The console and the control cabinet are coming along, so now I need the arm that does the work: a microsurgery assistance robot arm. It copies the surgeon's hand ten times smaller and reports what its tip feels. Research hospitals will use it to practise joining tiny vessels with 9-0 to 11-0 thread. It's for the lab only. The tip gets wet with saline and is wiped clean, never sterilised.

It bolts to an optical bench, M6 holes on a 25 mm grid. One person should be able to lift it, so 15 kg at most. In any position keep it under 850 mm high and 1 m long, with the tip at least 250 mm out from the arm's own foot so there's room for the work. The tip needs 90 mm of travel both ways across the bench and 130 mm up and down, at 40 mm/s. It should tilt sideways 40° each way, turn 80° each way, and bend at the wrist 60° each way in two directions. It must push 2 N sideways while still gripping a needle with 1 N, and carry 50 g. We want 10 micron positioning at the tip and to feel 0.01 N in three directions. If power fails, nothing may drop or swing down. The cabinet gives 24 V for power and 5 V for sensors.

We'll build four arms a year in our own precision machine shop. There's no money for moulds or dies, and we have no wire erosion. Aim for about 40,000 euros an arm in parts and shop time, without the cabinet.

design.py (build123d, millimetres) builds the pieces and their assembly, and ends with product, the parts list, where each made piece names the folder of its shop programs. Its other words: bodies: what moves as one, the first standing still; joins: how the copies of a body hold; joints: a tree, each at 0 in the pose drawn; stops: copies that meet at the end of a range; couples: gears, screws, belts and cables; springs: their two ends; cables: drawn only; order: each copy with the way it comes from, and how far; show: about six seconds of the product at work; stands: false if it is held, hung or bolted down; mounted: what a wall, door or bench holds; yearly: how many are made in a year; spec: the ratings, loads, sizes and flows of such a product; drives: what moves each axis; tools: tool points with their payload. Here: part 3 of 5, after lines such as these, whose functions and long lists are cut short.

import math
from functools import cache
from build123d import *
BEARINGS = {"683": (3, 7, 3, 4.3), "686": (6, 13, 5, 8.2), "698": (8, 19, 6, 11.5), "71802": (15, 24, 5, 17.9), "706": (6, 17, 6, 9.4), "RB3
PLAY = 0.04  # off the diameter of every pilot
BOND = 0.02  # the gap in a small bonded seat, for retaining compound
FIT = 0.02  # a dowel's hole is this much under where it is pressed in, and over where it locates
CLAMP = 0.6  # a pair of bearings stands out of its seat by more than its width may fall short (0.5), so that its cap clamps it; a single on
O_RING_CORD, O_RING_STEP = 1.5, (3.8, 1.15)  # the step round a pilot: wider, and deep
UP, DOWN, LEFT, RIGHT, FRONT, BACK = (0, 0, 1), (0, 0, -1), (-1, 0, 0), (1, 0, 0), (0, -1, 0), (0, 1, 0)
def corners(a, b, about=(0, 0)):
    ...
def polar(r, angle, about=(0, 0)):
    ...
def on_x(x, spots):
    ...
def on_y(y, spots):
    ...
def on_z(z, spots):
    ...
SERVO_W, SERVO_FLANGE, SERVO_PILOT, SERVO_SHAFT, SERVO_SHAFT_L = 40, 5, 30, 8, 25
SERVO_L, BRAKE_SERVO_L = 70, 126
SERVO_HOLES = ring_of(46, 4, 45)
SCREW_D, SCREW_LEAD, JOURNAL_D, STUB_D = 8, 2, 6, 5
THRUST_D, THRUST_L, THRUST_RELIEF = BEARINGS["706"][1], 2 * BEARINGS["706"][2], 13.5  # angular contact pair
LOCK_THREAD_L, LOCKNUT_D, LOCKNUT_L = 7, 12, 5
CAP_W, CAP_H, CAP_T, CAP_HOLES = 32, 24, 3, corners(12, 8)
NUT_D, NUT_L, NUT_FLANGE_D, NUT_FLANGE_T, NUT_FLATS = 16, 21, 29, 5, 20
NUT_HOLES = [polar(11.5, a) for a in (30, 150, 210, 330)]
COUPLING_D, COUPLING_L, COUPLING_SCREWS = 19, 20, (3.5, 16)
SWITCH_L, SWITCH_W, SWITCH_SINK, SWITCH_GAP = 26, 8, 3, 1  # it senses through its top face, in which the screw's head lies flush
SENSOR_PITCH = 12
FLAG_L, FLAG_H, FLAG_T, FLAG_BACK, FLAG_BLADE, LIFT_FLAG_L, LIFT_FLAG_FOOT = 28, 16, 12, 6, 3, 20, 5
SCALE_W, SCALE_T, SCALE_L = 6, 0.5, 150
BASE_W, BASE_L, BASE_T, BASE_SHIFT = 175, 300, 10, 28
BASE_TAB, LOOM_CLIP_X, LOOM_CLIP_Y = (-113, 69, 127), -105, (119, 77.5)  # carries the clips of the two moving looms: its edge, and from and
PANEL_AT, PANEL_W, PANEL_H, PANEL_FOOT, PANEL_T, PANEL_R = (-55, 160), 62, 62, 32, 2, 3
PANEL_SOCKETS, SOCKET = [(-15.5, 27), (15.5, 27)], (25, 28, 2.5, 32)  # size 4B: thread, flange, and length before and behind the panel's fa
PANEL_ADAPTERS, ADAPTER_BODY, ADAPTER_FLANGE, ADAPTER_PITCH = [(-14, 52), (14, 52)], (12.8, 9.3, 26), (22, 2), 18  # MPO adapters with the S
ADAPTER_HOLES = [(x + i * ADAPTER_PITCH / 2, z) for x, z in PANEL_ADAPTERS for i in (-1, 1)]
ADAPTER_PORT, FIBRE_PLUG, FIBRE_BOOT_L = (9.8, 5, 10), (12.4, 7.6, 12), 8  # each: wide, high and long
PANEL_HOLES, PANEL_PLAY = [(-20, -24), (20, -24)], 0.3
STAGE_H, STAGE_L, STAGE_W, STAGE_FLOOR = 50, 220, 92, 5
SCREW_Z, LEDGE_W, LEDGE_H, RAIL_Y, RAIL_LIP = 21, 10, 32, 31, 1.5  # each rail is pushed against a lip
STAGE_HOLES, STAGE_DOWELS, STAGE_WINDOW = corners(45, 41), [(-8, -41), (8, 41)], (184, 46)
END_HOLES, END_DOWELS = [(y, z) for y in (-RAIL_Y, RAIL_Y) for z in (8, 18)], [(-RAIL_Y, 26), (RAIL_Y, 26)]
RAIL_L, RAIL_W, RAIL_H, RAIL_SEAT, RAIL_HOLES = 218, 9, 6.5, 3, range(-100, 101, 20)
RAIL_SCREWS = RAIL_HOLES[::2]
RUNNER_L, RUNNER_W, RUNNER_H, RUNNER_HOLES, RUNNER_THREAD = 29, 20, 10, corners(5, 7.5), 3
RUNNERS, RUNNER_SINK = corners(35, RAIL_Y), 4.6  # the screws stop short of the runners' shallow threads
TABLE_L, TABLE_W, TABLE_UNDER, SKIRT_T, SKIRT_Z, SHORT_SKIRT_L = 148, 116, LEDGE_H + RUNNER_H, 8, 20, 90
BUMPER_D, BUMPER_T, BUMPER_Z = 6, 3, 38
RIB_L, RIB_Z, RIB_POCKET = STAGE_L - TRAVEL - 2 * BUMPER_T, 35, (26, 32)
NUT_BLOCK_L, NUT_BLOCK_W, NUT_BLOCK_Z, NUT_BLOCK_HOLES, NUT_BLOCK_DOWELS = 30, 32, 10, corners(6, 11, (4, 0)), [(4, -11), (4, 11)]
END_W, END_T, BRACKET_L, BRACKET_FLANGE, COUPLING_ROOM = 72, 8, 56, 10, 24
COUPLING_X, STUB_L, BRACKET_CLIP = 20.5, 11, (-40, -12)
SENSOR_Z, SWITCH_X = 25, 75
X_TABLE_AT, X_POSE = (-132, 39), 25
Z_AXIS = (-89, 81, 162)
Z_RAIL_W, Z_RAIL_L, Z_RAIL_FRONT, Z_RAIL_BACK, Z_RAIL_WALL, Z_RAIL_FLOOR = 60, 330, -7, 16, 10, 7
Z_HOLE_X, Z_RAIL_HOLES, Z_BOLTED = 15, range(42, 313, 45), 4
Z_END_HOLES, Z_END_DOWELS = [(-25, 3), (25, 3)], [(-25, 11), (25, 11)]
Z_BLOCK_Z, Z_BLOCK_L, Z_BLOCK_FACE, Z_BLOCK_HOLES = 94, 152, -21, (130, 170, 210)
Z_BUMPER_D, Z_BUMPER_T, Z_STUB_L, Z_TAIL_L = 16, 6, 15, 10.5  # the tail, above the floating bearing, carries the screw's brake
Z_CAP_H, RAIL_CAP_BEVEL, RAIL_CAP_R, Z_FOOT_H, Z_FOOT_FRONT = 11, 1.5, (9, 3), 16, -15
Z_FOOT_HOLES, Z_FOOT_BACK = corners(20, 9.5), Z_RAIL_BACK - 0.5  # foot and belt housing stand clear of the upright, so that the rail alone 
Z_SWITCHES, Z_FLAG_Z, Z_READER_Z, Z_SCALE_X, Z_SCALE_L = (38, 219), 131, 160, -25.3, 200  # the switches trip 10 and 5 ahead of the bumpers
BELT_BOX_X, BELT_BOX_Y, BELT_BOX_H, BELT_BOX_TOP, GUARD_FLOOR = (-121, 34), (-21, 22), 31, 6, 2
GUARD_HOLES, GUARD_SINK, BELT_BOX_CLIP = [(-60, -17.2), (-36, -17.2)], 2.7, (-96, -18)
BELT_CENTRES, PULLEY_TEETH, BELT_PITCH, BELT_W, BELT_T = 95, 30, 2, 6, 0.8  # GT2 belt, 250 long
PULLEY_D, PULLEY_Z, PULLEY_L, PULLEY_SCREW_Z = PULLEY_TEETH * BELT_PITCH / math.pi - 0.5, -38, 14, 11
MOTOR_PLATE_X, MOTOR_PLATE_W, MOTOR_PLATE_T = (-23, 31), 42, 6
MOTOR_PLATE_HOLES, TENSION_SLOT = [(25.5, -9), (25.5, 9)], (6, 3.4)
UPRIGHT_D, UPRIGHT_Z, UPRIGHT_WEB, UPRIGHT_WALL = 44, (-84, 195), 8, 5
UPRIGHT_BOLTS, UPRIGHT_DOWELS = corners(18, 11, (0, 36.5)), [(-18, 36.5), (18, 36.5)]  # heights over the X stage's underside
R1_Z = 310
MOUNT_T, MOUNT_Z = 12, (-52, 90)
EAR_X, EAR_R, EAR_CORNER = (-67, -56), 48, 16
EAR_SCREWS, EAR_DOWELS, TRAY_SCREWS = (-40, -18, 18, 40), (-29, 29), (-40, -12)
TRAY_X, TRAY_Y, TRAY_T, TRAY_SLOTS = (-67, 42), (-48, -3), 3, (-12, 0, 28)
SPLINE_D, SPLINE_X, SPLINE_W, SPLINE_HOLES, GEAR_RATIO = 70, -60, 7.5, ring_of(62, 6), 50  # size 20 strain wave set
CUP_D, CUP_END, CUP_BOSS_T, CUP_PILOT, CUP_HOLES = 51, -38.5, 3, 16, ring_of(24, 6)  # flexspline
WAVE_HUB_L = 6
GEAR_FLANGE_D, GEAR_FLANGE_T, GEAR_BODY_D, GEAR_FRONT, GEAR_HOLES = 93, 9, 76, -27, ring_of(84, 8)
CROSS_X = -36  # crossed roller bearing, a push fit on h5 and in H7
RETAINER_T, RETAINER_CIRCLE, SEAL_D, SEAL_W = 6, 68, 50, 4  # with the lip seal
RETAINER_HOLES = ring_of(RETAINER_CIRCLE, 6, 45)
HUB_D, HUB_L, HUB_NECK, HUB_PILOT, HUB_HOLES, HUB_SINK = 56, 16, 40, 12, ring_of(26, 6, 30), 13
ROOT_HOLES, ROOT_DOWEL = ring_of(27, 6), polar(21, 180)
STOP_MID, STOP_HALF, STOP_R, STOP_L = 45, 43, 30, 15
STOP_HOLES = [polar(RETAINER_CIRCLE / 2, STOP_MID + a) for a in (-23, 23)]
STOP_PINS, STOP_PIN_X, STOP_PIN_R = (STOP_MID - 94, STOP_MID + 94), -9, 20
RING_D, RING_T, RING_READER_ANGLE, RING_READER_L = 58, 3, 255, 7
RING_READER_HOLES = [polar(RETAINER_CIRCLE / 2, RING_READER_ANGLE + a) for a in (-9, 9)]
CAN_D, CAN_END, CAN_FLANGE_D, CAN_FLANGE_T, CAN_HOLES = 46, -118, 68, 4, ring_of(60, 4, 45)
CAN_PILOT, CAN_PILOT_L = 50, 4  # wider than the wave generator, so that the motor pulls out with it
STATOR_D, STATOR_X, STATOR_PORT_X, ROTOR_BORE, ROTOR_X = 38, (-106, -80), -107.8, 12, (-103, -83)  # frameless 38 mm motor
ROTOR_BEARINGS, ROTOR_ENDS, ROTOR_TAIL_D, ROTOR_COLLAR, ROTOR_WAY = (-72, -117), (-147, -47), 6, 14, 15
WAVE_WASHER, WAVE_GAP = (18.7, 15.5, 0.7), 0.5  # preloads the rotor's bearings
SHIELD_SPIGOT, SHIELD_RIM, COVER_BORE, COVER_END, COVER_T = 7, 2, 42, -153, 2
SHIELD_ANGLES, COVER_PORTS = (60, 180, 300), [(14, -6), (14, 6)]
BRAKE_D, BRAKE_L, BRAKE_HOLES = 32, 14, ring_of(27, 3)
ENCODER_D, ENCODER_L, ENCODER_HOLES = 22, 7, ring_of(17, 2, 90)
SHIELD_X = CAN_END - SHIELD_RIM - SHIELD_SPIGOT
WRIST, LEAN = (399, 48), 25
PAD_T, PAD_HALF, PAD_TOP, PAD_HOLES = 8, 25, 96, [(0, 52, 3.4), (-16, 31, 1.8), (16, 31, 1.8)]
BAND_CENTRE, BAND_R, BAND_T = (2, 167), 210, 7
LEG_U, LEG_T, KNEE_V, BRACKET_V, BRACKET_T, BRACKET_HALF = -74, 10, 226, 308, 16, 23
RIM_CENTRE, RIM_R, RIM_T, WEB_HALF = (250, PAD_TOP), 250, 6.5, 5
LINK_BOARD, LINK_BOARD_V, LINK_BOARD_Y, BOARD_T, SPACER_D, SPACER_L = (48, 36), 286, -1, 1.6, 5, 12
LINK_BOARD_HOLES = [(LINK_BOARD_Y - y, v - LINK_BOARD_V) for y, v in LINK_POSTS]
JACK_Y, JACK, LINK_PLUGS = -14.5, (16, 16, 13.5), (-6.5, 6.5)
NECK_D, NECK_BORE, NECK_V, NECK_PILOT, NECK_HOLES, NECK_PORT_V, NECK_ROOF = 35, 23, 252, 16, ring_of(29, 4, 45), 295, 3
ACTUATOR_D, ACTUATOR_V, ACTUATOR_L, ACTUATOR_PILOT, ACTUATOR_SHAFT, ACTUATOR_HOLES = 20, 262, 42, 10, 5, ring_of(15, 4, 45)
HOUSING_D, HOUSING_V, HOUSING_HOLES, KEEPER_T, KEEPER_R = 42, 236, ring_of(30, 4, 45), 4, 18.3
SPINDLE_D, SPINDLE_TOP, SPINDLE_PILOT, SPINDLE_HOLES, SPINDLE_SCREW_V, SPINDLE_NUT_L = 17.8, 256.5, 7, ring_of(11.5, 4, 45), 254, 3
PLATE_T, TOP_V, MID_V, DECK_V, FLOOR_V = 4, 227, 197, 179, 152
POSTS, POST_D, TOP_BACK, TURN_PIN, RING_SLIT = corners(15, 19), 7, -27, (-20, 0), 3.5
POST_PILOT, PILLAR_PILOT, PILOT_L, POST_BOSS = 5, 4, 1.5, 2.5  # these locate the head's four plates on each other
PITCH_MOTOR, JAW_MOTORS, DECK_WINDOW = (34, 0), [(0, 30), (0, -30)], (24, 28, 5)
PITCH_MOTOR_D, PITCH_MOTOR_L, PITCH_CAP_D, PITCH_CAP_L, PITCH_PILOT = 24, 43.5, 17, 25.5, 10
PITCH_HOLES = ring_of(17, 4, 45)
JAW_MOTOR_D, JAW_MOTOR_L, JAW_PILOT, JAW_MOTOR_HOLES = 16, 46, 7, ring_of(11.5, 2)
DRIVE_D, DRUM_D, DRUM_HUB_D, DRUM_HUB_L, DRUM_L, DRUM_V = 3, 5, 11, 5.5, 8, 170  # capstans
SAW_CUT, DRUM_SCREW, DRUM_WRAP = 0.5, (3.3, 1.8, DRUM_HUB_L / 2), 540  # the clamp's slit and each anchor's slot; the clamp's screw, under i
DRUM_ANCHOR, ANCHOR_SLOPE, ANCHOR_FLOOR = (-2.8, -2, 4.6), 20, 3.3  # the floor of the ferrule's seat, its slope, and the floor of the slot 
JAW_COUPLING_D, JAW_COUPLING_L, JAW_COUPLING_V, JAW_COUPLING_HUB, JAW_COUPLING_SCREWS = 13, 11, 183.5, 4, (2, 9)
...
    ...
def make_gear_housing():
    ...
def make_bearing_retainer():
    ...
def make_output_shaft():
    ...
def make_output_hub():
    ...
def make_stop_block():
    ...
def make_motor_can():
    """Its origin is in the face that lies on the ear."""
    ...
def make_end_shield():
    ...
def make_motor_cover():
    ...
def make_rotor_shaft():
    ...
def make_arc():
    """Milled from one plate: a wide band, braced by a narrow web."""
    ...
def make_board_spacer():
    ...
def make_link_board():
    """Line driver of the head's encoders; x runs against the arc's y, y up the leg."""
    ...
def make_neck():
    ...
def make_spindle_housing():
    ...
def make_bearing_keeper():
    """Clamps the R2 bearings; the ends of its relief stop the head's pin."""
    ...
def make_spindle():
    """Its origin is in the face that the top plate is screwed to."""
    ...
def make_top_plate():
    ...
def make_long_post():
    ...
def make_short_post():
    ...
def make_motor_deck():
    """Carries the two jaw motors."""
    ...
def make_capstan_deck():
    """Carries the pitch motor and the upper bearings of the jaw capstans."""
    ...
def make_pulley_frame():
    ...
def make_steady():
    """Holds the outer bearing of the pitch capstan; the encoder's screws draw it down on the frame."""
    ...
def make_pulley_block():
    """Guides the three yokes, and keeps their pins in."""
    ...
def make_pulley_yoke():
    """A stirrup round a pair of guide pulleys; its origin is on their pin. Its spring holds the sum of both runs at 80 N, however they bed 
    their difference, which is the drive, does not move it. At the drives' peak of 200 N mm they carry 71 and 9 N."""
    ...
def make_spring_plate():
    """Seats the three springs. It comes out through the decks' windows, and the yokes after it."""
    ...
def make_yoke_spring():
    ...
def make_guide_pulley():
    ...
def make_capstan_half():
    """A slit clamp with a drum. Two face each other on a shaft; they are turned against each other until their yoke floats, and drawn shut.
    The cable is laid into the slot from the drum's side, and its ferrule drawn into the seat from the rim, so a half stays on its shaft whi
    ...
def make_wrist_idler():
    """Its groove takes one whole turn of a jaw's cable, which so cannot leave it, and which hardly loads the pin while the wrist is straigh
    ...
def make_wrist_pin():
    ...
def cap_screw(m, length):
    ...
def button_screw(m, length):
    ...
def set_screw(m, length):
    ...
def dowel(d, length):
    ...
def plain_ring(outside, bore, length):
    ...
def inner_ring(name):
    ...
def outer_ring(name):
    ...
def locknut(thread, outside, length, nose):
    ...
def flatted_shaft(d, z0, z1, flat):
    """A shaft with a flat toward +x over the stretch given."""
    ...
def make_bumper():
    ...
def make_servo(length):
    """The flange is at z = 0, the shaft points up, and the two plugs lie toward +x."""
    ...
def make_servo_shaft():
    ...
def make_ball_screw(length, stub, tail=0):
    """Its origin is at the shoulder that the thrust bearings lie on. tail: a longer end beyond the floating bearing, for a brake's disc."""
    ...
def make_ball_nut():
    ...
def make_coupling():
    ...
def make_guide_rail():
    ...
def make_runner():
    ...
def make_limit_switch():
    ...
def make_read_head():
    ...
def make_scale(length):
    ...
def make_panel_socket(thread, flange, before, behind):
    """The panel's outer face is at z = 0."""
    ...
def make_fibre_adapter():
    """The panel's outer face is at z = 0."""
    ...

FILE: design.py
@cache
def make_fibre_plug():
    """Its origin is in the adapter's mouth, and its boot points down."""
    (w, h, length), (port_w, port_h, deep) = FIBRE_PLUG, ADAPTER_PORT
    with BuildPart() as p:
        block(both(port_w / 2 - 0.05), both(port_h / 2 - 0.05), (-1, deep))
        block(both(1.25), (0, port_h / 2 + 0.8), (-1, deep))  # the key
        extrude(Plane.XZ * flanks([(2.05, port_w / 2 + 0.55), (7, port_w / 2 - 0.1)], swap=True), amount=1.6, both=True)
        with BuildSketch(Plane.XY.offset(-0.5)):
            RectangleRounded(w, h, 2)
        extrude(amount=0.5 - length)
        turned((0, -length), (6, -length), (3, -length - FIBRE_BOOT_L), (0, -length - FIBRE_BOOT_L))
    return p.part


def make_lift_rail():
    inner, floor = Z_RAIL_W / 2 - Z_RAIL_WALL, Z_RAIL_BACK - Z_RAIL_FLOOR
    with BuildPart() as p:
        with BuildSketch() as section:
            add(flanks([(Z_RAIL_FRONT, Z_RAIL_W / 2), (Z_RAIL_BACK, Z_RAIL_W / 2)], swap=True))
            chamfer(section.vertices(), 1)
            add(flanks([(Z_RAIL_FRONT, inner), (floor, inner)], swap=True), mode=Mode.SUBTRACT)
            with Locations(*corners(inner, 3.2, (0, 0.8))):  # raceways
                Circle(1.6, mode=Mode.SUBTRACT)
        extrude(amount=Z_RAIL_L)
        clear([(x, floor, z) for z in Z_RAIL_HOLES for x in both(Z_HOLE_X)], BACK, 4, Z_RAIL_FLOOR, 4.2)
        tap(on_z(0, Z_END_HOLES), UP, 3, 8, through=True)
        tap(on_z(Z_RAIL_L, Z_END_HOLES), DOWN, 3, 8, through=True)
        for z, way in ((0, UP), (Z_RAIL_L, DOWN)):
            ream(on_z(z, Z_END_DOWELS), way, 3 - FIT, 6)
        tap([(-Z_RAIL_W / 2, Z_RAIL_FRONT + SWITCH_W / 2, z) for z in Z_SWITCHES], RIGHT, 3, 6, through=True)
    return p.part


def make_lift_block():
    """Guide block and ball nut in one."""
    inner = Z_RAIL_W / 2 - Z_RAIL_WALL
    with BuildPart() as p:
        with BuildSketch():
            add(flanks([(Z_BLOCK_FACE, inner - 0.1), (Z_RAIL_BACK - Z_RAIL_FLOOR - 0.5, inner - 0.1)], swap=True))
            with Locations(*corners(inner, 3.2, (0, 0.8))):
                Circle(1.55)
            Circle(SCREW_D / 2 + 0.05, mode=Mode.SUBTRACT)
        extrude(amount=Z_BLOCK_L)
        tap([(x, Z_BLOCK_FACE, z - Z_BLOCK_Z) for z in Z_BLOCK_HOLES for x in both(Z_HOLE_X)], BACK, 5, 11, through=True)
    return p.part


@cache
def make_belt_pulley(bore):
    with BuildPart() as p:
        with BuildSketch():
            Circle(PULLEY_D / 2)
            with PolarLocations(PULLEY_D / 2, PULLEY_TEETH):
                Circle(0.6, mode=Mode.SUBTRACT)
        extrude(amount=8)
        for z in (0, 7.3):
            ring(23, 0, 0.7, z)
        ring(16, 0, PULLEY_L)
        drill([(0, 0, 0)], UP, bore, PULLEY_L)
        tap(*radial(8, PULLEY_SCREW_Z, 0), 3, 7, through=True)
    return p.part


def make_belt():
    with BuildPart() as p:
        with BuildSketch():
            SlotCenterToCenter(BELT_CENTRES, PULLEY_D + 2 * BELT_T)
            SlotCenterToCenter(BELT_CENTRES, PULLEY_D, mode=Mode.SUBTRACT)
        extrude(amount=BELT_W)
    return p.part


def make_circular_spline():
    with BuildPart() as p:
        turned((CUP_D + 0.4, 0), (SPLINE_D - 0.02, 0, 0.3), (SPLINE_D - 0.02, SPLINE_W, 0.3), (CUP_D + 0.4, SPLINE_W))
        clear(on_z(SPLINE_W, SPLINE_HOLES), DOWN, 3, SPLINE_W)
    return p.part


def make_flexspline():
    top = CUP_END - SPLINE_X
    with BuildPart() as p:
        turned((CUP_D, 0.5), (CUP_D, top - 2, 0.4), (32, top - 2), (32, top), (CUP_PILOT, top), (CUP_PILOT, top - CUP_BOSS_T), (32, top - CUP_BOSS_T), (32, top - 2.5),
               (CUP_D - 1.4, top - 2.5), (CUP_D - 1.4, 0.5))
        clear(on_z(top, CUP_HOLES), DOWN, 4, CUP_BOSS_T)
    return p.part


def make_wave_generator():
    bore = BEARINGS["698"][0]
    with BuildPart() as p:
        turned((bore, 0.5), (CUP_D - 1.6, 0.5, 0.4), (CUP_D - 1.6, SPLINE_W, 0.4), (38, SPLINE_W), (38, 4), (16, 4), (16, SPLINE_W + WAVE_HUB_L), (bore, SPLINE_W + WAVE_HUB_L))
        tap(*radial(8, SPLINE_W + WAVE_HUB_L / 2, 0), 3, 5, through=True)
    return p.part


def make_o_ring(bore):
    with BuildPart() as p:
        Torus((bore + O_RING_CORD) / 2, O_RING_CORD / 2)
    return p.part


def make_lip_seal():
    with BuildPart() as p:
        turned((SEAL_D + 0.2, 0, 0.3), (SEAL_D + 0.2, SEAL_W), (HUB_NECK + 1.5, SEAL_W), (HUB_NECK - 0.2, 1), (HUB_NECK + 1.2, 0.6), (HUB_NECK + 2.6, SEAL_W - 1), (SEAL_D - 2, SEAL_W - 1), (SEAL_D - 2, 0))
    return p.part


def make_ring_reader():
    with BuildPart() as p:
        with BuildSketch():
            Circle(GEAR_BODY_D / 2)
            Circle(RING_D / 2 + 0.6, mode=Mode.SUBTRACT)
            add(outline([(0, 0), polar(GEAR_BODY_D, RING_READER_ANGLE - 15), polar(GEAR_BODY_D, RING_READER_ANGLE + 15)]), mode=Mode.INTERSECT)
        extrude(amount=RING_READER_L)
        clear(on_z(0, RING_READER_HOLES), UP, 2, RING_READER_L)
    return p.part


def make_stator():
    length = STATOR_X[1] - STATOR_X[0]
    with BuildPart() as p:
        turned((22, 0), (STATOR_D - 3, 0, 1), (STATOR_D - 3, 4), (STATOR_D - PLAY, 4), (STATOR_D - PLAY, length), (STATOR_D - 5, length), (STATOR_D - 5, length + 4, 1), (22, length + 4), (21, length), (21, 4))
    return p.part


@cache
def make_brake():
    with BuildPart() as p:
        turned((8, 0), (BRAKE_D, 0, 0.4), (BRAKE_D, BRAKE_L - 6.5), (BRAKE_D - 1, BRAKE_L - 6.5), (BRAKE_D - 1, BRAKE_L - 6), (BRAKE_D, BRAKE_L - 6), (BRAKE_D, BRAKE_L),
               (22.4, BRAKE_L), (22.4, BRAKE_L - 4.5), (8, BRAKE_L - 4.5))
        clear(on_z(0, BRAKE_HOLES), UP, 2, BRAKE_L)
        tap(on_z(0, ENCODER_HOLES), UP, 2, 5, through=True)
    return p.part


@cache
def make_flatted_disc(outside, length):
    """Its bore fits the flat on the rotor's tail, and on the lift screw's."""
    with BuildPart() as p:
        ring(outside, ROTOR_TAIL_D + 0.02, length)
        block((ROTOR_TAIL_D / 2 - 0.48, ROTOR_TAIL_D / 2 + 1), both(2), (0, length))
    return p.part


def make_motor_encoder():
    with BuildPart() as p:
        turned((0, 0), (ENCODER_D, 0, 0.4), (ENCODER_D, ENCODER_L), (13, ENCODER_L), (13, 0.8), (0, 0.8))
        clear(on_z(0, ENCODER_HOLES), UP, 2, ENCODER_L)
    return p.part


@cache
def make_small_motor(d, length, pilot, shaft, holes, cap=None):
    """A gear motor: the face is at z = 0 and the shaft points down. cap: a slimmer encoder behind it."""
    with BuildPart() as p:
        seam = 0.42 * length
        turned((shaft + 0.1, -1.5), (pilot - PLAY, -1.5), (pilot - PLAY, 0), (d, 0, 0.3), (d, seam), (d - 0.8, seam), (d - 0.8, seam + 0.8), (d, seam + 0.8),
               (d, length, 0.6), (0, length), (0, 6.1), (shaft + 0.1, 6.1))
        if cap:
            turned((0, length), (cap[0], length), (cap[0], length + cap[1], 0.6), (0, length + cap[1]))
        tap(on_z(0, holes), UP, 2, 5, through=True)
    return p.part

def make_pitch_encoder():
    """It has no shaft: it reads a magnet through its pilot's face. Its own face is at z = 0, and the pilot points up."""
    with BuildPart() as p:
        turned((0, -TIP_ENCODER_L), (TIP_ENCODER_D, -TIP_ENCODER_L, 0.6), (TIP_ENCODER_D, 0, 0.3), (STEADY_PILOT - PLAY, 0), (STEADY_PILOT - PLAY, PILOT_L, 0.3), (0, PILOT_L))
        drill(on_z(-TIP_ENCODER_EAR, TIP_ENCODER_HOLES), DOWN, 4.4, TIP_ENCODER_L)
        clear(on_z(0, TIP_ENCODER_HOLES), DOWN, 1.6, TIP_ENCODER_EAR)
    return p.part


@cache
def make_jaw_coupling():
    """Two hubs and the disc that slides between them; it takes 0.2 mm of offset."""
    hub, length = JAW_COUPLING_HUB, JAW_COUPLING_L
    with BuildPart() as p:
        turned((DRIVE_D, 0, 0.2), (JAW_COUPLING_D, 0, 0.3), *grooved(JAW_COUPLING_D, JAW_COUPLING_D - 0.6, (hub, length - hub)), (JAW_COUPLING_D, length, 0.3), (DRIVE_D, length, 0.2))
        for z in JAW_COUPLING_SCREWS:
            tap(*radial(JAW_COUPLING_D / 2, z, 0), 2, JAW_COUPLING_D / 2 - 0.5, through=True)
    return p.part


def make_jack():
    """A shielded RJ45 socket; its mouth is at y = 0 and it stands on z = 0."""
    w, d, h = JACK
    with BuildPart() as p:
        block(both(w / 2), (-d, 0), (0, h))
        block(both(5.9), (-12, 0), (2.5, 10.6), Mode.SUBTRACT)
        block(both(1.7), (-8, -2), (1.8, 2.5), Mode.SUBTRACT)  # takes the plug's latch
    return p.part


def make_jack_plug():
    with BuildPart() as p:
        block(both(5.85), (-12, 9), (2.55, 10.55))
        extrude(Plane.YZ * outline([(-7, 2.6), (-2.05, 1.95), (-2.05, 2.6)]), amount=1.6, both=True)
        with BuildSketch(Plane.XZ.offset(-9)):
            with Locations((0, 6.55)):
                RectangleRounded(11.7, 8, 1)
        with BuildSketch(Plane.XZ.offset(-17)):
            with Locations((0, 6.55)):
                RectangleRounded(6, 5.6, 2.4)
        loft()
    return p.part


@cache
def make_wire_plug(length, width, height):
    """A mated pair of keyed wire-to-wire housings, along x."""
    with BuildPart() as p:
        block((-length / 2, length / 8), both(width / 2), both(height / 2))
        block((0, length / 2), both(width / 2 - 0.8), both(height / 2 - 0.7))
        block((-length / 8, length / 3), both(width / 6), (0, height / 2 + 1.2))
    return p.part


@cache
def make_cable_bush():
    """Its flange lies on the wall at z = 0."""
    with BuildPart() as p:
        turned((BUSH_BORE, -BUSH_L), (BUSH_D + 0.1, -BUSH_L, 0.3), (BUSH_D + 0.1, 0), (BUSH_D + 2, 0), (BUSH_D + 2, 1, 0.3), (BUSH_BORE, 1, 0.3))
    return p.part


@cache
def make_cable_clip(d):
    """A P-clip round z. Its origin is in the screw's hole, on the wall; the wall lies in y = 0."""
    centre = (-d / 2 - CLIP_REACH, d / 2 + CLIP_T)
    with BuildPart() as p:
        with BuildSketch():
            with Locations(centre):
                Circle(d / 2 + CLIP_T)
            add(outline([(centre[0], 0), (4, 0), (4, 2 * CLIP_T), (centre[0], 2 * CLIP_T)]))
            with Locations(centre):
                Circle(d / 2, mode=Mode.SUBTRACT)
        extrude(amount=CLIP_W / 2, both=True)
        clear([(0, 0, 0)], BACK, 3, 2 * CLIP_T)
    return p.part


@cache
def make_tie(width, height, radius):
    """A cable tie, drawn up round a section of this size, with its head toward +y."""
    with BuildPart() as p:
        with BuildSketch():
            RectangleRounded(width + 2 * TIE_T, height + 2 * TIE_T, radius + TIE_T)
            RectangleRounded(width, height, radius, mode=Mode.SUBTRACT)
        extrude(amount=TIE_W / 2, both=True)
        block(both(2.4), (height / 2 + 0.2, height / 2 + 4), both(2.2))
    return p.part


@cache
def make_saddle(t, length):
    """A strip of tape or a clip, stuck over two fibres or thin leads."""
    half = [(7, 0), (2.2 + t, 0), (1.2 + t / 2, 1.15)]
    with BuildPart() as p:
        with BuildSketch(Plane.XZ):
            add(strip([(side * x, z + t / 2) for side in (1, -1) for x, z in half[::side]], t))
        extrude(amount=length / 2, both=True)
    return p.part


def make_round_tape(d, half_angle, loop, length):
    """A strip stuck round a tube, with a loop toward +x that holds the leads: (its centre beyond the tube, its radius)."""
    with BuildPart() as p:
        with BuildSketch():
            for grow, mode in ((TAPE_T, Mode.ADD), (0, Mode.SUBTRACT)):
                Circle(d / 2 + grow, mode=mode)
                with Locations((d / 2, 0)):
                    SlotCenterToCenter(2 * loop[0], 2 * (loop[1] + grow), mode=mode)
                if mode is Mode.ADD:
                    add(outline([(0, 0), polar(2 * d, half_angle), (-4 * d, 0), polar(2 * d, -half_angle)]), mode=Mode.SUBTRACT)
        extrude(amount=length)
    return p.part


# ================================================================ where things stand
def aim(spot, way, x_dir=None):
    """A place whose z points that way: for a screw, toward its head."""
    return Plane(origin=spot, z_dir=way, x_dir=x_dir).location


def outward(r, z, angle):
    return aim((*polar(r, angle), z), (*polar(1, angle), 0))


def on_r1(x):
    return aim((x, 0, R1_Z), RIGHT, UP)


def on_arc(centre, radius, angle, y):
    """A place on one of the arc's circles: z points outward, x along y."""
    (x, z), (i, k) = polar(radius, angle, centre), polar(1, angle)
    return ARC * aim((x, y, z), (i, 0, k), BACK)


def lying(spot, angle):
    """A place whose x rises at that angle, seen from the front."""
    return Pos(*spot) * Rot(90, 0, 0) * Rot(0, 0, angle)


def in_head(v, spot=(0, 0)):
    return HEAD * Pos(*spot, v)


FLIP = Rot(180, 0, 0)
STAGE_AT = (X_TABLE_AT[0] - X_POSE, X_TABLE_AT[1])
BASE = Pos(STAGE_AT[0], STAGE_AT[1] + BASE_SHIFT, 0)
PANEL = BASE * Pos(*PANEL_AT, BASE_T)
STAGES = [Pos(*STAGE_AT, BASE_T) * Rot(0, 0, -90), Pos(*STAGE_AT, BASE_T + STAGE_H)]  # Y, X
TABLES = [STAGES[0], STAGES[1] * Pos(X_POSE, 0, 0)]
LIFT = Pos(*Z_AXIS)
THRUSTS = [s * aim((CLAMP - STAGE_L / 2, 0, SCREW_Z), RIGHT, UP) for s in STAGES] + [LIFT * Pos(0, 0, THRUST_L - Z_FOOT_H - CLAMP)]  # on each screw's shoulder
SCREW_LENGTHS = (STAGE_L - CLAMP, STAGE_L - CLAMP, Z_RAIL_L + Z_FOOT_H + CLAMP - THRUST_L)
CAPS = [s * aim((CLAMP - STAGE_L / 2, 0, SCREW_Z), RIGHT, BACK) for s in STAGES] + [LIFT * Pos(0, 0, -Z_FOOT_H - CLAMP) * FLIP]
SERVOS = [s * aim((-STAGE_L / 2 - BRACKET_L, 0, SCREW_Z), RIGHT, BACK) for s in STAGES]
SERVOS += [LIFT * aim((-BELT_CENTRES, 0, MOTOR_PLATE_T - Z_FOOT_H), DOWN, BACK)]
COUPLINGS = [t * Pos(0, 0, -COUPLING_X - COUPLING_L) for t in THRUSTS[:2]]
NUTS = [t * aim((-NUT_BLOCK_L / 2, 0, SCREW_Z), RIGHT, BACK) for t in TABLES]
SWITCHES = [s * Pos(x, STAGE_W / 2 - STAGE_FLOOR, STAGE_FLOOR) for s in STAGES for x in both(SWITCH_X)]
SWITCHES += [LIFT * aim((-Z_RAIL_W / 2, Z_RAIL_FRONT + SWITCH_W / 2, z), LEFT, UP) for z in Z_SWITCHES]
READERS = [t * aim((0, SKIRT_T - TABLE_W / 2, SENSOR_Z), BACK, RIGHT) for t in TABLES] + [LIFT * aim((Z_SCALE_X, Z_BLOCK_FACE, Z_READER_Z), BACK, UP)]
FLAGS = [t * aim((0, TABLE_W / 2 - SKIRT_T, SENSOR_Z), FRONT, RIGHT) for t in TABLES]
LIFT_FLAG = LIFT * aim((-Z_RAIL_W / 2, Z_BLOCK_FACE - MOUNT_T / 2, Z_FLAG_Z), LEFT, BACK)
BELT_BOX = LIFT * Pos(0, 0, -Z_FOOT_H)
BRAKES = [on_r1(SHIELD_X - BRAKE_L), LIFT * Pos(0, 0, Z_RAIL_L + Z_CAP_H + BRAKE_L) * FLIP]  # R1's, and the lift screw's
CLIPS = [s * Pos(BRACKET_CLIP[0] - STAGE_L / 2, SERVO_W / 2, SCREW_Z + BRACKET_CLIP[1]) * Rot(0, 90, 0) for s in STAGES]
CLIPS += [BELT_BOX * Pos(BELT_BOX_CLIP[0], BELT_BOX_Y[1], BELT_BOX_CLIP[1])]
LOOM_CLIPS = [BASE * aim((LOOM_CLIP_X, y, BASE_T), (side, 0, 0), (0, side, 0)) for y, side in zip(LOOM_CLIP_Y, (1, -1))]  # for the X table's loom, and the Y table's
ADAPTERS = [PANEL * aim(p, BACK, RIGHT) for p in on_y(0, PANEL_ADAPTERS)]
FIBRE_PLUGS = [a * Pos(0, 0, -ADAPTER_BODY[2] / 2) for a in ADAPTERS]
PULLEYS = [LIFT * Pos(x, 0, PULLEY_Z) for x in (0, -BELT_CENTRES)]
UPRIGHT_FOOT = LIFT * Pos(0, Z_RAIL_BACK, BASE_T + STAGE_H - Z_AXIS[2])
MOUNT = Pos(Z_AXIS[0], Z_AXIS[1] + Z_BLOCK_FACE, R1_Z)
EAR_MID = sum(EAR_X) / 2
ARC = Pos(0, 0, R1_Z)
TIP = Pos(WRIST[0], 0, R1_Z + WRIST[1])
HEAD = TIP * Rot(0, -LEAN, 0)
JAWS = [TIP * Pos(0, 0, -LINK_L) * Rot(0, 0, a) for a in (0, 180)]
GRIP = JAWS[0] * Pos(JAW_TIP[0] / 2 - JAW_HALF, 0, -JAW_L)
LINK_BOARD_AT = HEAD * aim((LEG_U - LEG_T - SPACER_L, LINK_BOARD_Y, LINK_BOARD_V), LEFT, FRONT)
JACK_AT = LINK_BOARD_AT * Pos(LINK_BOARD_Y - JACK_Y, LINK_BOARD[1] / 2, BOARD_T)
HEAD_BOARD_AT = HEAD * aim((TOP_BACK - HOLDER_T - HOLDER_BOSS, 0, HEAD_BOARD_V), LEFT, FRONT)
SHROUD_U = TOP_BACK - HOLDER_FOOT + SHROUD_T / 2
CAPSTANS = [(PITCH_MOTOR, 0), (JAW_MOTORS[0], 90), (JAW_MOTORS[1], -90)]  # each with the way that its screws face
DRUMS = [in_head(DRUM_V, spot) * Rot(0, 0, a) * half * Pos(0, 0, -DRUM_L) for spot, a in CAPSTANS for half in (Rot(0, 0, -90), Rot(0, 0, 90) * FLIP)]
DRUM_CLAMPS = [d * aim(DRUM_SCREW, BACK) for d in DRUMS]
JAW_COUPLINGS = [in_head(JAW_COUPLING_V, spot) * Rot(0, 0, a) for spot, a in CAPSTANS[1:]]
YOKES = [in_head(GUIDE_V, spot) * Rot(0, 0, angle) for spot, angle in GUIDE_SPOTS]
GUIDES = [y * aim((0, 0, 0), FRONT, RIGHT) for y in YOKES]
SPRINGS = [in_head(SPRING_PLATE_V + SPRING_PLATE_T, spot) for spot, _ in GUIDE_SPOTS]
LANES = [TIP * face.location for face in LINK_LANES] + [jaw * face.location for jaw in JAWS for face in JAW_LANES]
FERRULES = [d * aim(DRUM_ANCHOR, (0, *polar(-1, ANCHOR_SLOPE))) for d in DRUMS]  # each on the face that bears; first the six at the capstans, then the six at the wrist
FERRULES += [place * aim((-LUG_L / 2, -(WRIST_DRUM_D + SAW_CUT) / 2, -FERRULE_POCKET[2] / 2), LEFT) for place in LANES]
CAPSTAN_SEATS = [in_head(v, spot) for spot in JAW_MOTORS for v in (FLOOR_V + PLATE_T - BEARINGS["683"][2], DECK_V)]
CAPSTAN_SEATS += [in_head(FLOOR_V + PLATE_T + STEADY_L - BEARINGS["683"][2], PITCH_MOTOR)]
SPINDLE_SEATS = [in_head(HOUSING_V + k * BEARINGS["71802"][2]) for k in (0, 1)]
SLEEVE_SIDES = [HEAD * outward(SLEEVE_D / 2, v, a) for v, a in TUBE_SCREWS + TUBE_CLAMPS]
PAIR = both(SENSOR_PITCH / 2)
PLUGS = [("carriage", ARC * Pos(-133, -15, 44) * Rot(70, 0, 0) * Rot(0, 0, 25), LARGE_PLUG), ("carriage", ARC * lying((-167, -5, 3), 58), SMALL_PLUG),
         ("carriage", ARC * lying((-180, -5, -7), 66), SMALL_PLUG), ("carriage", ARC * lying((-180, -16, -28), -130), SMALL_PLUG),
         ("arc", ARC * lying((191, -24, 200), 112), SMALL_PLUG), ("arc", ARC * lying((209, -28, 192), 76), SMALL_PLUG),
         ("head", HEAD * lying((10, -27, 268), -105), LARGE_PLUG), ("head", HEAD * lying((47, -8, 245), -75), SMALL_PLUG)]
# Each sensor's plug, on the body that carries it, with x toward the sensor: the six limit switches, the three read heads, the ring reader
SENSOR_PLUGS = [(body, stage * Pos(*spot)) for body, stage in zip(("base", "y table"), STAGES) for spot in ((-110, 42, 8.5), (66, 51, 5))]
SENSOR_PLUGS += [("x table", Pos(-158, 111, 138)), ("x table", lying((-219, 118, 164), 90))]
SENSOR_PLUGS += [("y table", READERS[0] * Pos(-26, 0, -22) * Rot(180, 0, 180)), ("x table", READERS[1] * Pos(-88, 0, 6)), ("carriage", READERS[2] * Pos(36, 0, 6) * Rot(0, 0, 180))]
SENSOR_PLUGS += [("carriage", ARC * lying((-19, 48, 42), -90))]
FIRST_SENSOR = len(PLUGS)
PLUGS += [(body, place, SENSOR_PLUG) for body, place in SENSOR_PLUGS]
BUSHES = [on_r1(0) * outward(CAN_D / 2, STATOR_PORT_X, 0), *(on_r1(COVER_END) * aim((*p, 0), DOWN) for p in COVER_PORTS), HEAD * outward(NECK_D / 2, NECK_PORT_V, 180)]
BAND_TAPE, BAND_CLIP = (on_arc(BAND_CENTRE, BAND_R, *hold) for hold in BAND_HOLDS)
LIFT_CLIP = LIFT * aim((0, Z_RAIL_BACK, 290), BACK, LEFT)  # holds the screw brake's leads to the rail's back
RIM_TIE = on_arc(RIM_CENTRE, RIM_R - RIM_T / 2, RIM_TIE_ANGLE, -1.8) * Rot(90, 0, 0) * Rot(0, 0, 90)
CABLE_TIES = [ARC * aim(HARNESS_END, (1, -1, 4)), HEAD * aim((-65.5, -2, 281), (1, 0, 1.4))]
LOOP_TIES = [ARC * aim((-68, 14, 82), (3, -1, 0), (1, 3, 0)), ARC * aim((-62, -27, 53), (-7, -3, -3), (3, -7, 0))]  # hold the R1 motor's leads to the harness
TRAY_TIES = [ARC * aim((x, TRAY_Y[0] - 2, MOUNT_Z[0] - 5), RIGHT, FRONT) for x in TRAY_SLOTS[::2]]

if __name__ == "__main__":
    stage_body, motor_bracket, end_plate, nut_block = make_stage_body(), make_motor_bracket(), make_end_plate(), make_nut_block()
    bearing_cap, switch_flag, board_spacer, long_post, short_post = make_bearing_cap(), make_switch_flag(), make_board_spacer(), make_long_post(), make_short_post()
    capstan_half, guide_pulley, idler, wrist_pin = make_capstan_half(), make_guide_pulley(), make_wrist_idler(), make_wrist_pin()
    pulley_yoke, yoke_spring = make_pulley_yoke(), make_yoke_spring()
    assembly = Compound(children=[
        BASE * make_base_plate(),  # Base plate-1
        PANEL * make_connector_panel(),  # Connector panel-1
        *[PANEL * Pos(*p, PANEL_T) * cap_screw(3, 8) for p in PANEL_HOLES],  # Panel screw
        *[PANEL * aim(p, BACK) * make_panel_socket(*SOCKET) for p in on_y(0, PANEL_SOCKETS)],  # Panel socket
        *[PANEL * aim(p, FRONT) * locknut(SOCKET[0], 30, 4, 29) for p in on_y(-PANEL_T, PANEL_SOCKETS)],  # Socket nut
        *[a * make_fibre_adapter() for a in ADAPTERS],  # Fibre adapter
        *[PANEL * aim(p, BACK) * cap_screw(2, 5) for p in on_y(ADAPTER_FLANGE[1], ADAPTER_HOLES)],  # Adapter screw
        *[f * make_fibre_plug() for f in FIBRE_PLUGS],  # Fibre plug
        *[s * stage_body for s in STAGES],  # Stage body
        *[s * Pos(*p, STAGE_FLOOR - 12) * dowel(4, 12) for s in STAGES for p in STAGE_DOWELS],  # Stage dowel
        *[s * Pos(*p, STAGE_FLOOR) * cap_screw(4, 12) for s in STAGES for p in STAGE_HOLES],  # Stage screw
        *[s * Pos(0, y, LEDGE_H) * make_guide_rail() for s in STAGES for y in both(RAIL_Y)],  # Guide rail
        *[s * Pos(x, y, LEDGE_H + RAIL_SEAT) * cap_screw(3, 8) for s in STAGES for y in both(RAIL_Y) for x in RAIL_SCREWS],  # Rail screw
        *[t * Pos(*p, LEDGE_H) * make_runner() for t in TABLES for p in RUNNERS],  # Runner
        *[s * Pos(-STAGE_L / 2, 0, SCREW_Z) * motor_bracket for s in STAGES],  # Motor bracket
        *[s * aim(p, LEFT) * cap_screw(4, 18) for s in STAGES for p in on_x(-STAGE_L / 2 - BRACKET_FLANGE, END_HOLES)],  # Bracket screw
        *[s * Pos(STAGE_L / 2, 0, SCREW_Z) * end_plate for s in STAGES],  # End plate
        *[s * aim(p, RIGHT) * cap_screw(4, 16) for s in STAGES for p in on_x(STAGE_L / 2 + END_T, END_HOLES)],  # End screw
        *[s * aim((k * (STAGE_L / 2 - 6), y, z), (k, 0, 0)) * dowel(4, 12) for s in STAGES for k in (-1, 1) for y, z in END_DOWELS],  # End dowel
        *[s * aim((k * STAGE_L / 2, 0, BUMPER_Z), (k, 0, 0)) * make_bumper() for s in STAGES for k in (-1, 1)],  # Bumper
        *[t * Pos(0, 0, -z) * outer_ring("706") for t in THRUSTS for z in (THRUST_L / 2, THRUST_L)],  # Thrust bearing outer ring
        *[t * Pos(0, 0, -z) * inner_ring("706") for t in THRUSTS for z in (THRUST_L / 2, THRUST_L)],  # Thrust bearing inner ring
        *[t * Pos(0, 0, z) * outer_ring("686") for t, z in zip(THRUSTS, SCREW_LENGTHS)],  # Tail bearing outer ring
        *[t * Pos(0, 0, z) * inner_ring("686") for t, z in zip(THRUSTS, SCREW_LENGTHS)],  # Tail bearing inner ring
        *[c * bearing_cap for c in CAPS],  # Bearing cap
        *[c * Pos(*p, CAP_T) * cap_screw(3, 8) for c in CAPS for p in CAP_HOLES],  # Cap screw
        *[t * make_ball_screw(SCREW_LENGTHS[0], STUB_L) for t in THRUSTS[:2]],  # Ball screw
        *[t * Pos(0, 0, -THRUST_L) * FLIP * locknut(JOURNAL_D, LOCKNUT_D, LOCKNUT_L, 9) for t in THRUSTS],  # Locknut
        *[n * make_ball_nut() for n in NUTS],  # Ball nut
        *[n * aim((*p, -NUT_FLANGE_T), DOWN) * cap_screw(3, 10) for n in NUTS for p in NUT_HOLES],  # Nut screw
        *[t * Pos(0, 0, SCREW_Z) * nut_block for t in TABLES],  # Nut block
        *[t * Pos(*p, RIB_Z - 6) * dowel(3, 10) for t in TABLES for p in NUT_BLOCK_DOWELS],  # Nut block dowel
        *[c * make_coupling() for c in COUPLINGS],  # Coupling
        *[c * outward(d / 2 + 4.5, z, 0) * set_screw(3, 5) for c in COUPLINGS for d, z in zip((SERVO_SHAFT, STUB_D), COUPLING_SCREWS)],  # Coupling screw
        *[s * make_servo(SERVO_L) for s in SERVOS[:2]],  # Servo
        *[c * Pos(0, 0, COUPLING_X + COUPLING_L - BRACKET_L - CLAMP) * make_servo_shaft() for c in COUPLINGS],  # Servo shaft
        *[s * aim((*p, -SERVO_FLANGE), DOWN) * cap_screw(4, 12) for s in SERVOS[:2] for p in SERVO_HOLES],  # Servo screw
        TABLES[0] * make_table(),  # Table-1
        TABLES[1] * make_upper_table(),  # Upper table-1
        *[t * Pos(x + i, y + j, STAGE_H - RUNNER_SINK) * cap_screw(3, 6) for t in TABLES for x, y in RUNNERS for i, j in RUNNER_HOLES],  # Runner screw
        *[t * Pos(*p, STAGE_H - 5) * cap_screw(3, 16) for t in TABLES for p in NUT_BLOCK_HOLES],  # Nut block screw
        *[s * aim((0, -RAIL_Y - LEDGE_W / 2, SENSOR_Z), FRONT, RIGHT) * make_scale(SCALE_L) for s in STAGES],  # Scale
        *[r * make_read_head() for r in READERS],  # Read head
        *[r * aim((x, 0, -SKIRT_T), DOWN) * cap_screw(3, 16) for r in READERS for x in PAIR],  # Read head screw
        *[f * switch_flag for f in FLAGS],  # Switch flag
        *[f * aim((x, 0, -SKIRT_T), DOWN) * cap_screw(3, 12) for f in FLAGS for x in PAIR],  # Flag screw
        *[s * make_limit_switch() for s in SWITCHES],  # Limit switch
        *[s * Pos(0, 0, SWITCH_W - SWITCH_SINK) * cap_screw(3, 10) for s in SWITCHES],  # Switch screw

        LIFT * Pos(0, Z_RAIL_BACK, 0) * make_upright(),  # Upright-1
        *[UPRIGHT_FOOT * aim(p, BACK) * cap_screw(5, 18) for p in on_y(UPRIGHT_WEB, UPRIGHT_BOLTS)],  # Upright screw
        *[UPRIGHT_FOOT * aim(p, BACK) * dowel(4, 14) for p in on_y(-7, UPRIGHT_DOWELS)],  # Upright dowel
        LIFT * make_lift_rail(),  # Lift rail-1
        *[LIFT * aim((x, Z_RAIL_BACK - Z_RAIL_FLOOR + 4.2, z), FRONT) * cap_screw(4, 10) for z in Z_RAIL_HOLES[:Z_BOLTED] for x in both(Z_HOLE_X)],  # Lift rail screw
        *[LIFT * aim((*p, z), way) * dowel(3, 10) for z, way in ((6, DOWN), (Z_RAIL_L - 6, UP)) for p in Z_END_DOWELS],  # Lift rail dowel
        LIFT * Pos(0, 0, Z_BLOCK_Z) * make_lift_block(),  # Lift block-1
        THRUSTS[2] * make_ball_screw(SCREW_LENGTHS[2], Z_STUB_L, Z_TAIL_L),  # Lift screw-1
        *[LIFT * Pos(0, 0, z) * plain_ring(Z_BUMPER_D + 1, SCREW_D + 2, Z_BUMPER_T) for z in (0, Z_RAIL_L - Z_BUMPER_T)],  # Lift bumper
        LIFT * Pos(0, 0, Z_RAIL_L) * make_rail_cap(),  # Rail cap-1
        *[LIFT * Pos(*p, Z_RAIL_L + Z_CAP_H - 4) * cap_screw(3, 12) for p in Z_END_HOLES],  # Rail cap screw
        BELT_BOX * make_rail_foot(),  # Rail foot-1
        *[BELT_BOX * aim((*p, 6), DOWN) * cap_screw(3, 16) for p in Z_END_HOLES],  # Rail foot screw
        BELT_BOX * make_belt_housing(),  # Belt housing-1
        *[BELT_BOX * aim((*p, -BELT_BOX_TOP), DOWN) * cap_screw(3, 12) for p in Z_FOOT_HOLES],  # Belt housing screw
        BELT_BOX * Pos(-BELT_CENTRES, 0, 0) * make_motor_plate(),  # Motor plate-1
        *[BELT_BOX * Pos(x - BELT_CENTRES, y, MOTOR_PLATE_T) * cap_screw(3, 12) for x, y in MOTOR_PLATE_HOLES],  # Motor plate screw
        SERVOS[2] * make_servo(BRAKE_SERVO_L),  # Lift servo-1
        SERVOS[2] * Rot(0, 0, 90) * make_servo_shaft(),  # Lift servo shaft-1
        *[SERVOS[2] * aim((*p, -SERVO_FLANGE), DOWN) * cap_screw(4, 10) for p in SERVO_HOLES],  # Lift servo screw
        PULLEYS[0] * make_belt_pulley(STUB_D),  # Screw pulley-1
        PULLEYS[1] * make_belt_pulley(SERVO_SHAFT),  # Motor pulley-1
        *[p * outward(d / 2 + 3.5, PULLEY_SCREW_Z, 0) * set_screw(3, 4) for p, d in zip(PULLEYS, (STUB_D, SERVO_SHAFT))],  # Pulley screw
        PULLEYS[0] * Pos(-BELT_CENTRES / 2, 0, 1) * make_belt(),  # Belt-1
        BELT_BOX * Pos(0, 0, -BELT_BOX_TOP) * make_belt_guard(),  # Belt guard-1
        *[BELT_BOX * Pos(*p, -GUARD_SINK) * cap_screw(2.5, 8) for p in GUARD_HOLES],  # Guard screw
        LIFT * aim((Z_SCALE_X, Z_RAIL_FRONT, Z_READER_Z - 5), FRONT, UP) * make_scale(Z_SCALE_L),  # Lift scale-1
        LIFT_FLAG * make_lift_flag(),  # Lift flag-1
        *[LIFT_FLAG * Pos(0, y, LIFT_FLAG_FOOT) * cap_screw(3, 10) for y in PAIR],  # Lift flag screw

        MOUNT * make_mount_plate(),  # Mount plate-1
        *[LIFT * aim((x, Z_BLOCK_FACE - MOUNT_T + 5.2, z), FRONT) * cap_screw(5, 16) for z in Z_BLOCK_HOLES for x in both(Z_HOLE_X)],  # Mount screw
        on_r1(EAR_X[0]) * make_mount_ear(),  # Mount ear-1
        *[MOUNT * aim((EAR_MID - Z_AXIS[0], -4.4, z), BACK) * cap_screw(4, 16) for z in EAR_SCREWS],  # Ear screw
        *[ARC * aim((EAR_MID, EAR_R - 6, z), BACK) * dowel(4, 14) for z in EAR_DOWELS],  # Ear dowel
        ARC * Pos(0, 0, MOUNT_Z[0] - TRAY_T) * make_cable_tray(),  # Cable tray-1
        *[ARC * aim((EAR_MID, y, MOUNT_Z[0] - TRAY_T), DOWN) * button_screw(3, 8) for y in TRAY_SCREWS],  # Tray screw
        on_r1(EAR_X[0]) * make_motor_can(),  # Motor can-1
        *[on_r1(EAR_X[0] - CAN_FLANGE_T) * aim((*p, 0), DOWN) * cap_screw(3, 10) for p in CAN_HOLES],  # Can screw
        on_r1(EAR_X[0] + O_RING_STEP[1] / 2) * make_o_ring(CAN_PILOT),  # Motor O-ring-1
        on_r1(STATOR_X[0]) * make_stator(),  # Stator-1
        on_r1(ROTOR_X[0]) * plain_ring(20, ROTOR_BORE, ROTOR_X[1] - ROTOR_X[0]),  # Rotor-1
        on_r1(0) * make_rotor_shaft(),  # Rotor shaft-1
        *[on_r1(x) * outer_ring("698") for x in ROTOR_BEARINGS],  # Rotor bearing outer ring
        *[on_r1(x) * inner_ring("698") for x in ROTOR_BEARINGS],  # Rotor bearing inner ring
        on_r1(ROTOR_BEARINGS[1] - (WAVE_GAP + WAVE_WASHER[2]) / 2) * plain_ring(*WAVE_WASHER),  # Wave washer-1
        on_r1(SHIELD_X) * make_end_shield(),  # End shield-1
        *[on_r1(CAN_END) * outward(CAN_D / 2, SHIELD_SPIGOT / 2, a) * button_screw(2.5, 8) for a in SHIELD_ANGLES],  # Shield screw
        *[b * make_brake() for b in BRAKES],  # Brake
        *[b * Pos(0, 0, BRAKE_L - 4.3) * make_flatted_disc(22, 3.8) for b in BRAKES],  # Brake disc
        *[b * aim((*p, 0), DOWN) * cap_screw(2, 20) for b in BRAKES for p in BRAKE_HOLES],  # Brake screw

        on_r1(SHIELD_X - BRAKE_L - ENCODER_L) * make_motor_encoder(),  # Motor encoder-1
        on_r1(ROTOR_ENDS[0]) * make_flatted_disc(12.6, 5),  # Motor encoder disc-1
        *[on_r1(SHIELD_X - BRAKE_L - ENCODER_L) * aim((*p, 0), DOWN) * cap_screw(2, 10) for p in ENCODER_HOLES],  # Motor encoder screw
        on_r1(COVER_END) * make_motor_cover(),  # Motor cover-1
        *[on_r1(SHIELD_X) * outward(CAN_D / 2, SHIELD_SPIGOT / 2, a) * button_screw(2.5, 6) for a in SHIELD_ANGLES],  # Cover screw
        on_r1(SPLINE_X) * make_circular_spline(),  # Circular spline-1
        *[on_r1(SPLINE_X) * Pos(*p, SPLINE_W) * cap_screw(3, 12) for p in SPLINE_HOLES],  # Spline screw
        on_r1(SPLINE_X) * make_wave_generator(),  # Wave generator-1
        on_r1(SPLINE_X) * outward(7.5, SPLINE_W + WAVE_HUB_L / 2, 0) * set_screw(3, 4),  # Wave generator screw-1
        on_r1(SPLINE_X) * make_flexspline(),  # Flexspline-1
        *[on_r1(CUP_END - CUP_BOSS_T) * aim((*p, 0), DOWN) * cap_screw(4, 10) for p in CUP_HOLES],  # Flexspline screw
        on_r1(CUP_END) * make_output_shaft(),  # Output shaft-1
        on_r1(EAR_X[1] + O_RING_STEP[1] / 2) * make_o_ring(SPLINE_D),  # O-ring-1
        on_r1(EAR_X[1]) * make_gear_housing(),  # Gear housing-1
        *[on_r1(EAR_X[1]) * Pos(*p, GEAR_FLANGE_T) * cap_screw(3, 16) for p in GEAR_HOLES],  # Gear housing screw
        on_r1(CROSS_X) * outer_ring("RB3510"),  # Output bearing outer ring-1
        on_r1(CROSS_X) * inner_ring("RB3510"),  # Output bearing inner ring-1
        on_r1(GEAR_FRONT) * make_bearing_retainer(),  # Bearing retainer-1
        *[on_r1(GEAR_FRONT) * Pos(*p, RETAINER_T - 2.7) * cap_screw(2.5, 8) for p in RETAINER_HOLES],  # Retainer screw
        on_r1(GEAR_FRONT + RETAINER_T - SEAL_W) * make_lip_seal(),  # Lip seal-1
        on_r1(0) * make_output_hub(),  # Output hub-1
        *[on_r1(-HUB_SINK) * Pos(*p, 0) * cap_screw(3, 20) for p in HUB_HOLES],  # Hub screw
        on_r1(-HUB_L - RING_T) * plain_ring(RING_D, HUB_NECK + PLAY, RING_T),  # Encoder ring-1
        on_r1(GEAR_FRONT + RETAINER_T) * make_ring_reader(),  # Ring reader-1
        *[on_r1(GEAR_FRONT + RETAINER_T) * Pos(*p, RING_READER_L) * cap_screw(2, 12) for p in RING_READER_HOLES],  # Ring reader screw
        on_r1(GEAR_FRONT + RETAINER_T) * make_stop_block(),  # Stop block-1
        *[on_r1(GEAR_FRONT + RETAINER_T) * Pos(*p, STOP_L) * cap_screw(3, 20) for p in STOP_HOLES],  # Stop block screw
        *[on_r1(0) * outward(STOP_PIN_R, STOP_PIN_X, a) * dowel(4, 16) for a in STOP_PINS],  # Stop pin

        ARC * make_arc(),  # Arc-1
        on_r1(-6) * Pos(*ROOT_DOWEL, 0) * dowel(3, 10),  # Root dowel-1
        *[on_r1(PAD_T) * Pos(*p, 0) * cap_screw(4, 16) for p in ROOT_HOLES],  # Root screw
        LINK_BOARD_AT * make_link_board(),  # Link board-1
        *[LINK_BOARD_AT * Pos(*p, -SPACER_L) * board_spacer for p in LINK_BOARD_HOLES],  # Board spacer
        *[LINK_BOARD_AT * Pos(*p, BOARD_T) * cap_screw(2.5, 20) for p in LINK_BOARD_HOLES],  # Link board screw
        JACK_AT * make_jack(),  # Jack-1
        JACK_AT * make_jack_plug(),  # Jack plug-1

        in_head(NECK_V) * make_neck(),  # Neck-1
        *[in_head(BRACKET_V + BRACKET_T - 1, p) * cap_screw(2.5, 20) for p in NECK_HOLES],  # Neck screw
        in_head(HOUSING_V) * make_spindle_housing(),  # Spindle housing-1
        in_head(ACTUATOR_V) * make_small_motor(ACTUATOR_D, ACTUATOR_L, ACTUATOR_PILOT, ACTUATOR_SHAFT, tuple(ACTUATOR_HOLES)),  # Roll actuator-1
        in_head(ACTUATOR_V) * flatted_shaft(ACTUATOR_SHAFT, -12, 6, (-12, -4)),  # Roll actuator shaft-1
        *[in_head(ACTUATOR_V - 3, p) * FLIP * cap_screw(2, 6) for p in ACTUATOR_HOLES],  # Roll actuator screw
        *[s * outer_ring("71802") for s in SPINDLE_SEATS],  # Spindle bearing outer ring
        *[s * inner_ring("71802") for s in SPINDLE_SEATS],  # Spindle bearing inner ring
        in_head(TOP_V + PLATE_T) * make_spindle(),  # Spindle-1
        SPINDLE_SEATS[1] * Pos(0, 0, BEARINGS["71802"][2]) * locknut(15, 19.5, SPINDLE_NUT_L, 17.6),  # Spindle nut-1
        HEAD * outward(ACTUATOR_SHAFT / 2 + 3.5, SPINDLE_SCREW_V, 0) * set_screw(3, 4),  # Spindle screw-1
        in_head(HOUSING_V - KEEPER_T) * make_bearing_keeper(),  # Bearing keeper-1
        *[in_head(HOUSING_V - KEEPER_T + 2.2, p) * FLIP * cap_screw(2, 25) for p in HOUSING_HOLES],  # Keeper screw
        in_head(TOP_V) * make_top_plate(),  # Top plate-1
        *[in_head(TOP_V, p) * FLIP * cap_screw(2, 8) for p in SPINDLE_HOLES],  # Top plate screw
        in_head(TOP_V, TURN_PIN) * dowel(3, 8),  # Turn pin-1
        *[in_head(MID_V + PLATE_T, p) * long_post for p in POSTS],  # Long post
        *[in_head(DECK_V + PLATE_T, p) * short_post for p in POSTS],  # Short post
        *[in_head(TOP_V + PLATE_T, p) * cap_screw(3, 55) for p in POSTS],  # Post screw
        in_head(MID_V) * make_motor_deck(),  # Motor deck-1
        *[in_head(MID_V + PLATE_T, p) * make_small_motor(JAW_MOTOR_D, JAW_MOTOR_L, JAW_PILOT, DRIVE_D, tuple(JAW_MOTOR_HOLES)) for p in JAW_MOTORS],  # Jaw motor
        *[in_head(MID_V + PLATE_T, p) * Rot(0, 0, a) * flatted_shaft(DRIVE_D, -JAW_SHAFT_L, 6, (-JAW_SHAFT_L, -5)) for p, a in CAPSTANS[1:]],  # Jaw motor shaft
        *[in_head(MID_V, p) * Pos(*q, 0) * FLIP * cap_screw(2, 8) for p in JAW_MOTORS for q in JAW_MOTOR_HOLES],  # Jaw motor screw
        in_head(DECK_V) * make_capstan_deck(),  # Capstan deck-1
        *[in_head(DECK_V + PLATE_T, p) * cap_screw(2, 8) for p in PILLARS],  # Deck screw
        in_head(DECK_V + PLATE_T, PITCH_MOTOR) * make_small_motor(PITCH_MOTOR_D, PITCH_MOTOR_L, PITCH_PILOT, DRIVE_D, tuple(PITCH_HOLES), (PITCH_CAP_D, PITCH_CAP_L)),  # Pitch motor-1
        in_head(DECK_V + PLATE_T - PITCH_SHAFT_L, PITCH_MOTOR) * dowel(DRIVE_D - BOND, PITCH_SHAFT_L + 6),  # Pitch motor shaft-1
        *[in_head(DECK_V, PITCH_MOTOR) * Pos(*q, 0) * FLIP * cap_screw(2, 8) for q in PITCH_HOLES],  # Pitch motor screw
        in_head(FLOOR_V) * make_pulley_frame(),  # Pulley frame-1
        in_head(FLOOR_V + PLATE_T, PITCH_MOTOR) * make_steady(),  # Steady-1
        in_head(FLOOR_V, PITCH_MOTOR) * make_pitch_encoder(),  # Pitch encoder-1
        in_head(DECK_V + PLATE_T - PITCH_SHAFT_L - MAGNET[1], PITCH_MOTOR) * dowel(*MAGNET),  # Encoder magnet-1
        *[in_head(FLOOR_V - TIP_ENCODER_EAR, PITCH_MOTOR) * Pos(*q, 0) * FLIP * cap_screw(1.6, 10) for q in TIP_ENCODER_HOLES],  # Pitch encoder screw
        *[s * outer_ring("683") for s in CAPSTAN_SEATS],  # Capstan bearing outer ring
        *[s * inner_ring("683") for s in CAPSTAN_SEATS],  # Capstan bearing inner ring
        *[c * Pos(0, 0, JAW_COUPLING_HUB) * flatted_shaft(DRIVE_D - BOND, -CAPSTAN_SHAFT_L, 0, (-JAW_COUPLING_HUB, 0)) for c in JAW_COUPLINGS],  # Capstan shaft
        *[d * capstan_half for d in DRUMS],  # Capstan half
        *[s * cap_screw(2, 6) for s in DRUM_CLAMPS],  # Capstan screw
        *[c * make_jaw_coupling() for c in JAW_COUPLINGS],  # Jaw coupling
        *[c * outward(DRIVE_D / 2 + 3.5, z, 0) * set_screw(2, 4) for c in JAW_COUPLINGS for z in JAW_COUPLING_SCREWS],  # Jaw coupling screw
        in_head(FLOOR_V + PLATE_T) * make_pulley_block(),  # Pulley block-1
        *[y * pulley_yoke for y in YOKES],  # Pulley yoke
        *[g * Pos(0, 0, -YOKE_W / 2) * dowel(GUIDE_PIN, YOKE_W) for g in GUIDES],  # Guide pin
        *[g * Pos(0, 0, z - GUIDE_W / 2) * guide_pulley for g in GUIDES for z in both(GUIDE_Y)],  # Guide pulley
        in_head(SPRING_PLATE_V) * make_spring_plate(),  # Spring plate-1
        *[in_head(SPRING_PLATE_V + SPRING_PLATE_T, p) * cap_screw(2, 6) for p in SLEEVE_HOLES[:2]],  # Spring plate screw
        *[s * yoke_spring for s in SPRINGS],  # Yoke spring
        *[s * Pos(0, 0, SPRING_L) * plain_ring(*SPRING_WASHER) for s in SPRINGS],  # Tension washer
        *[s * Pos(0, 0, SPRING_L + SPRING_WASHER[2]) * cap_screw(3, 20) for s in SPRINGS],  # Tension screw
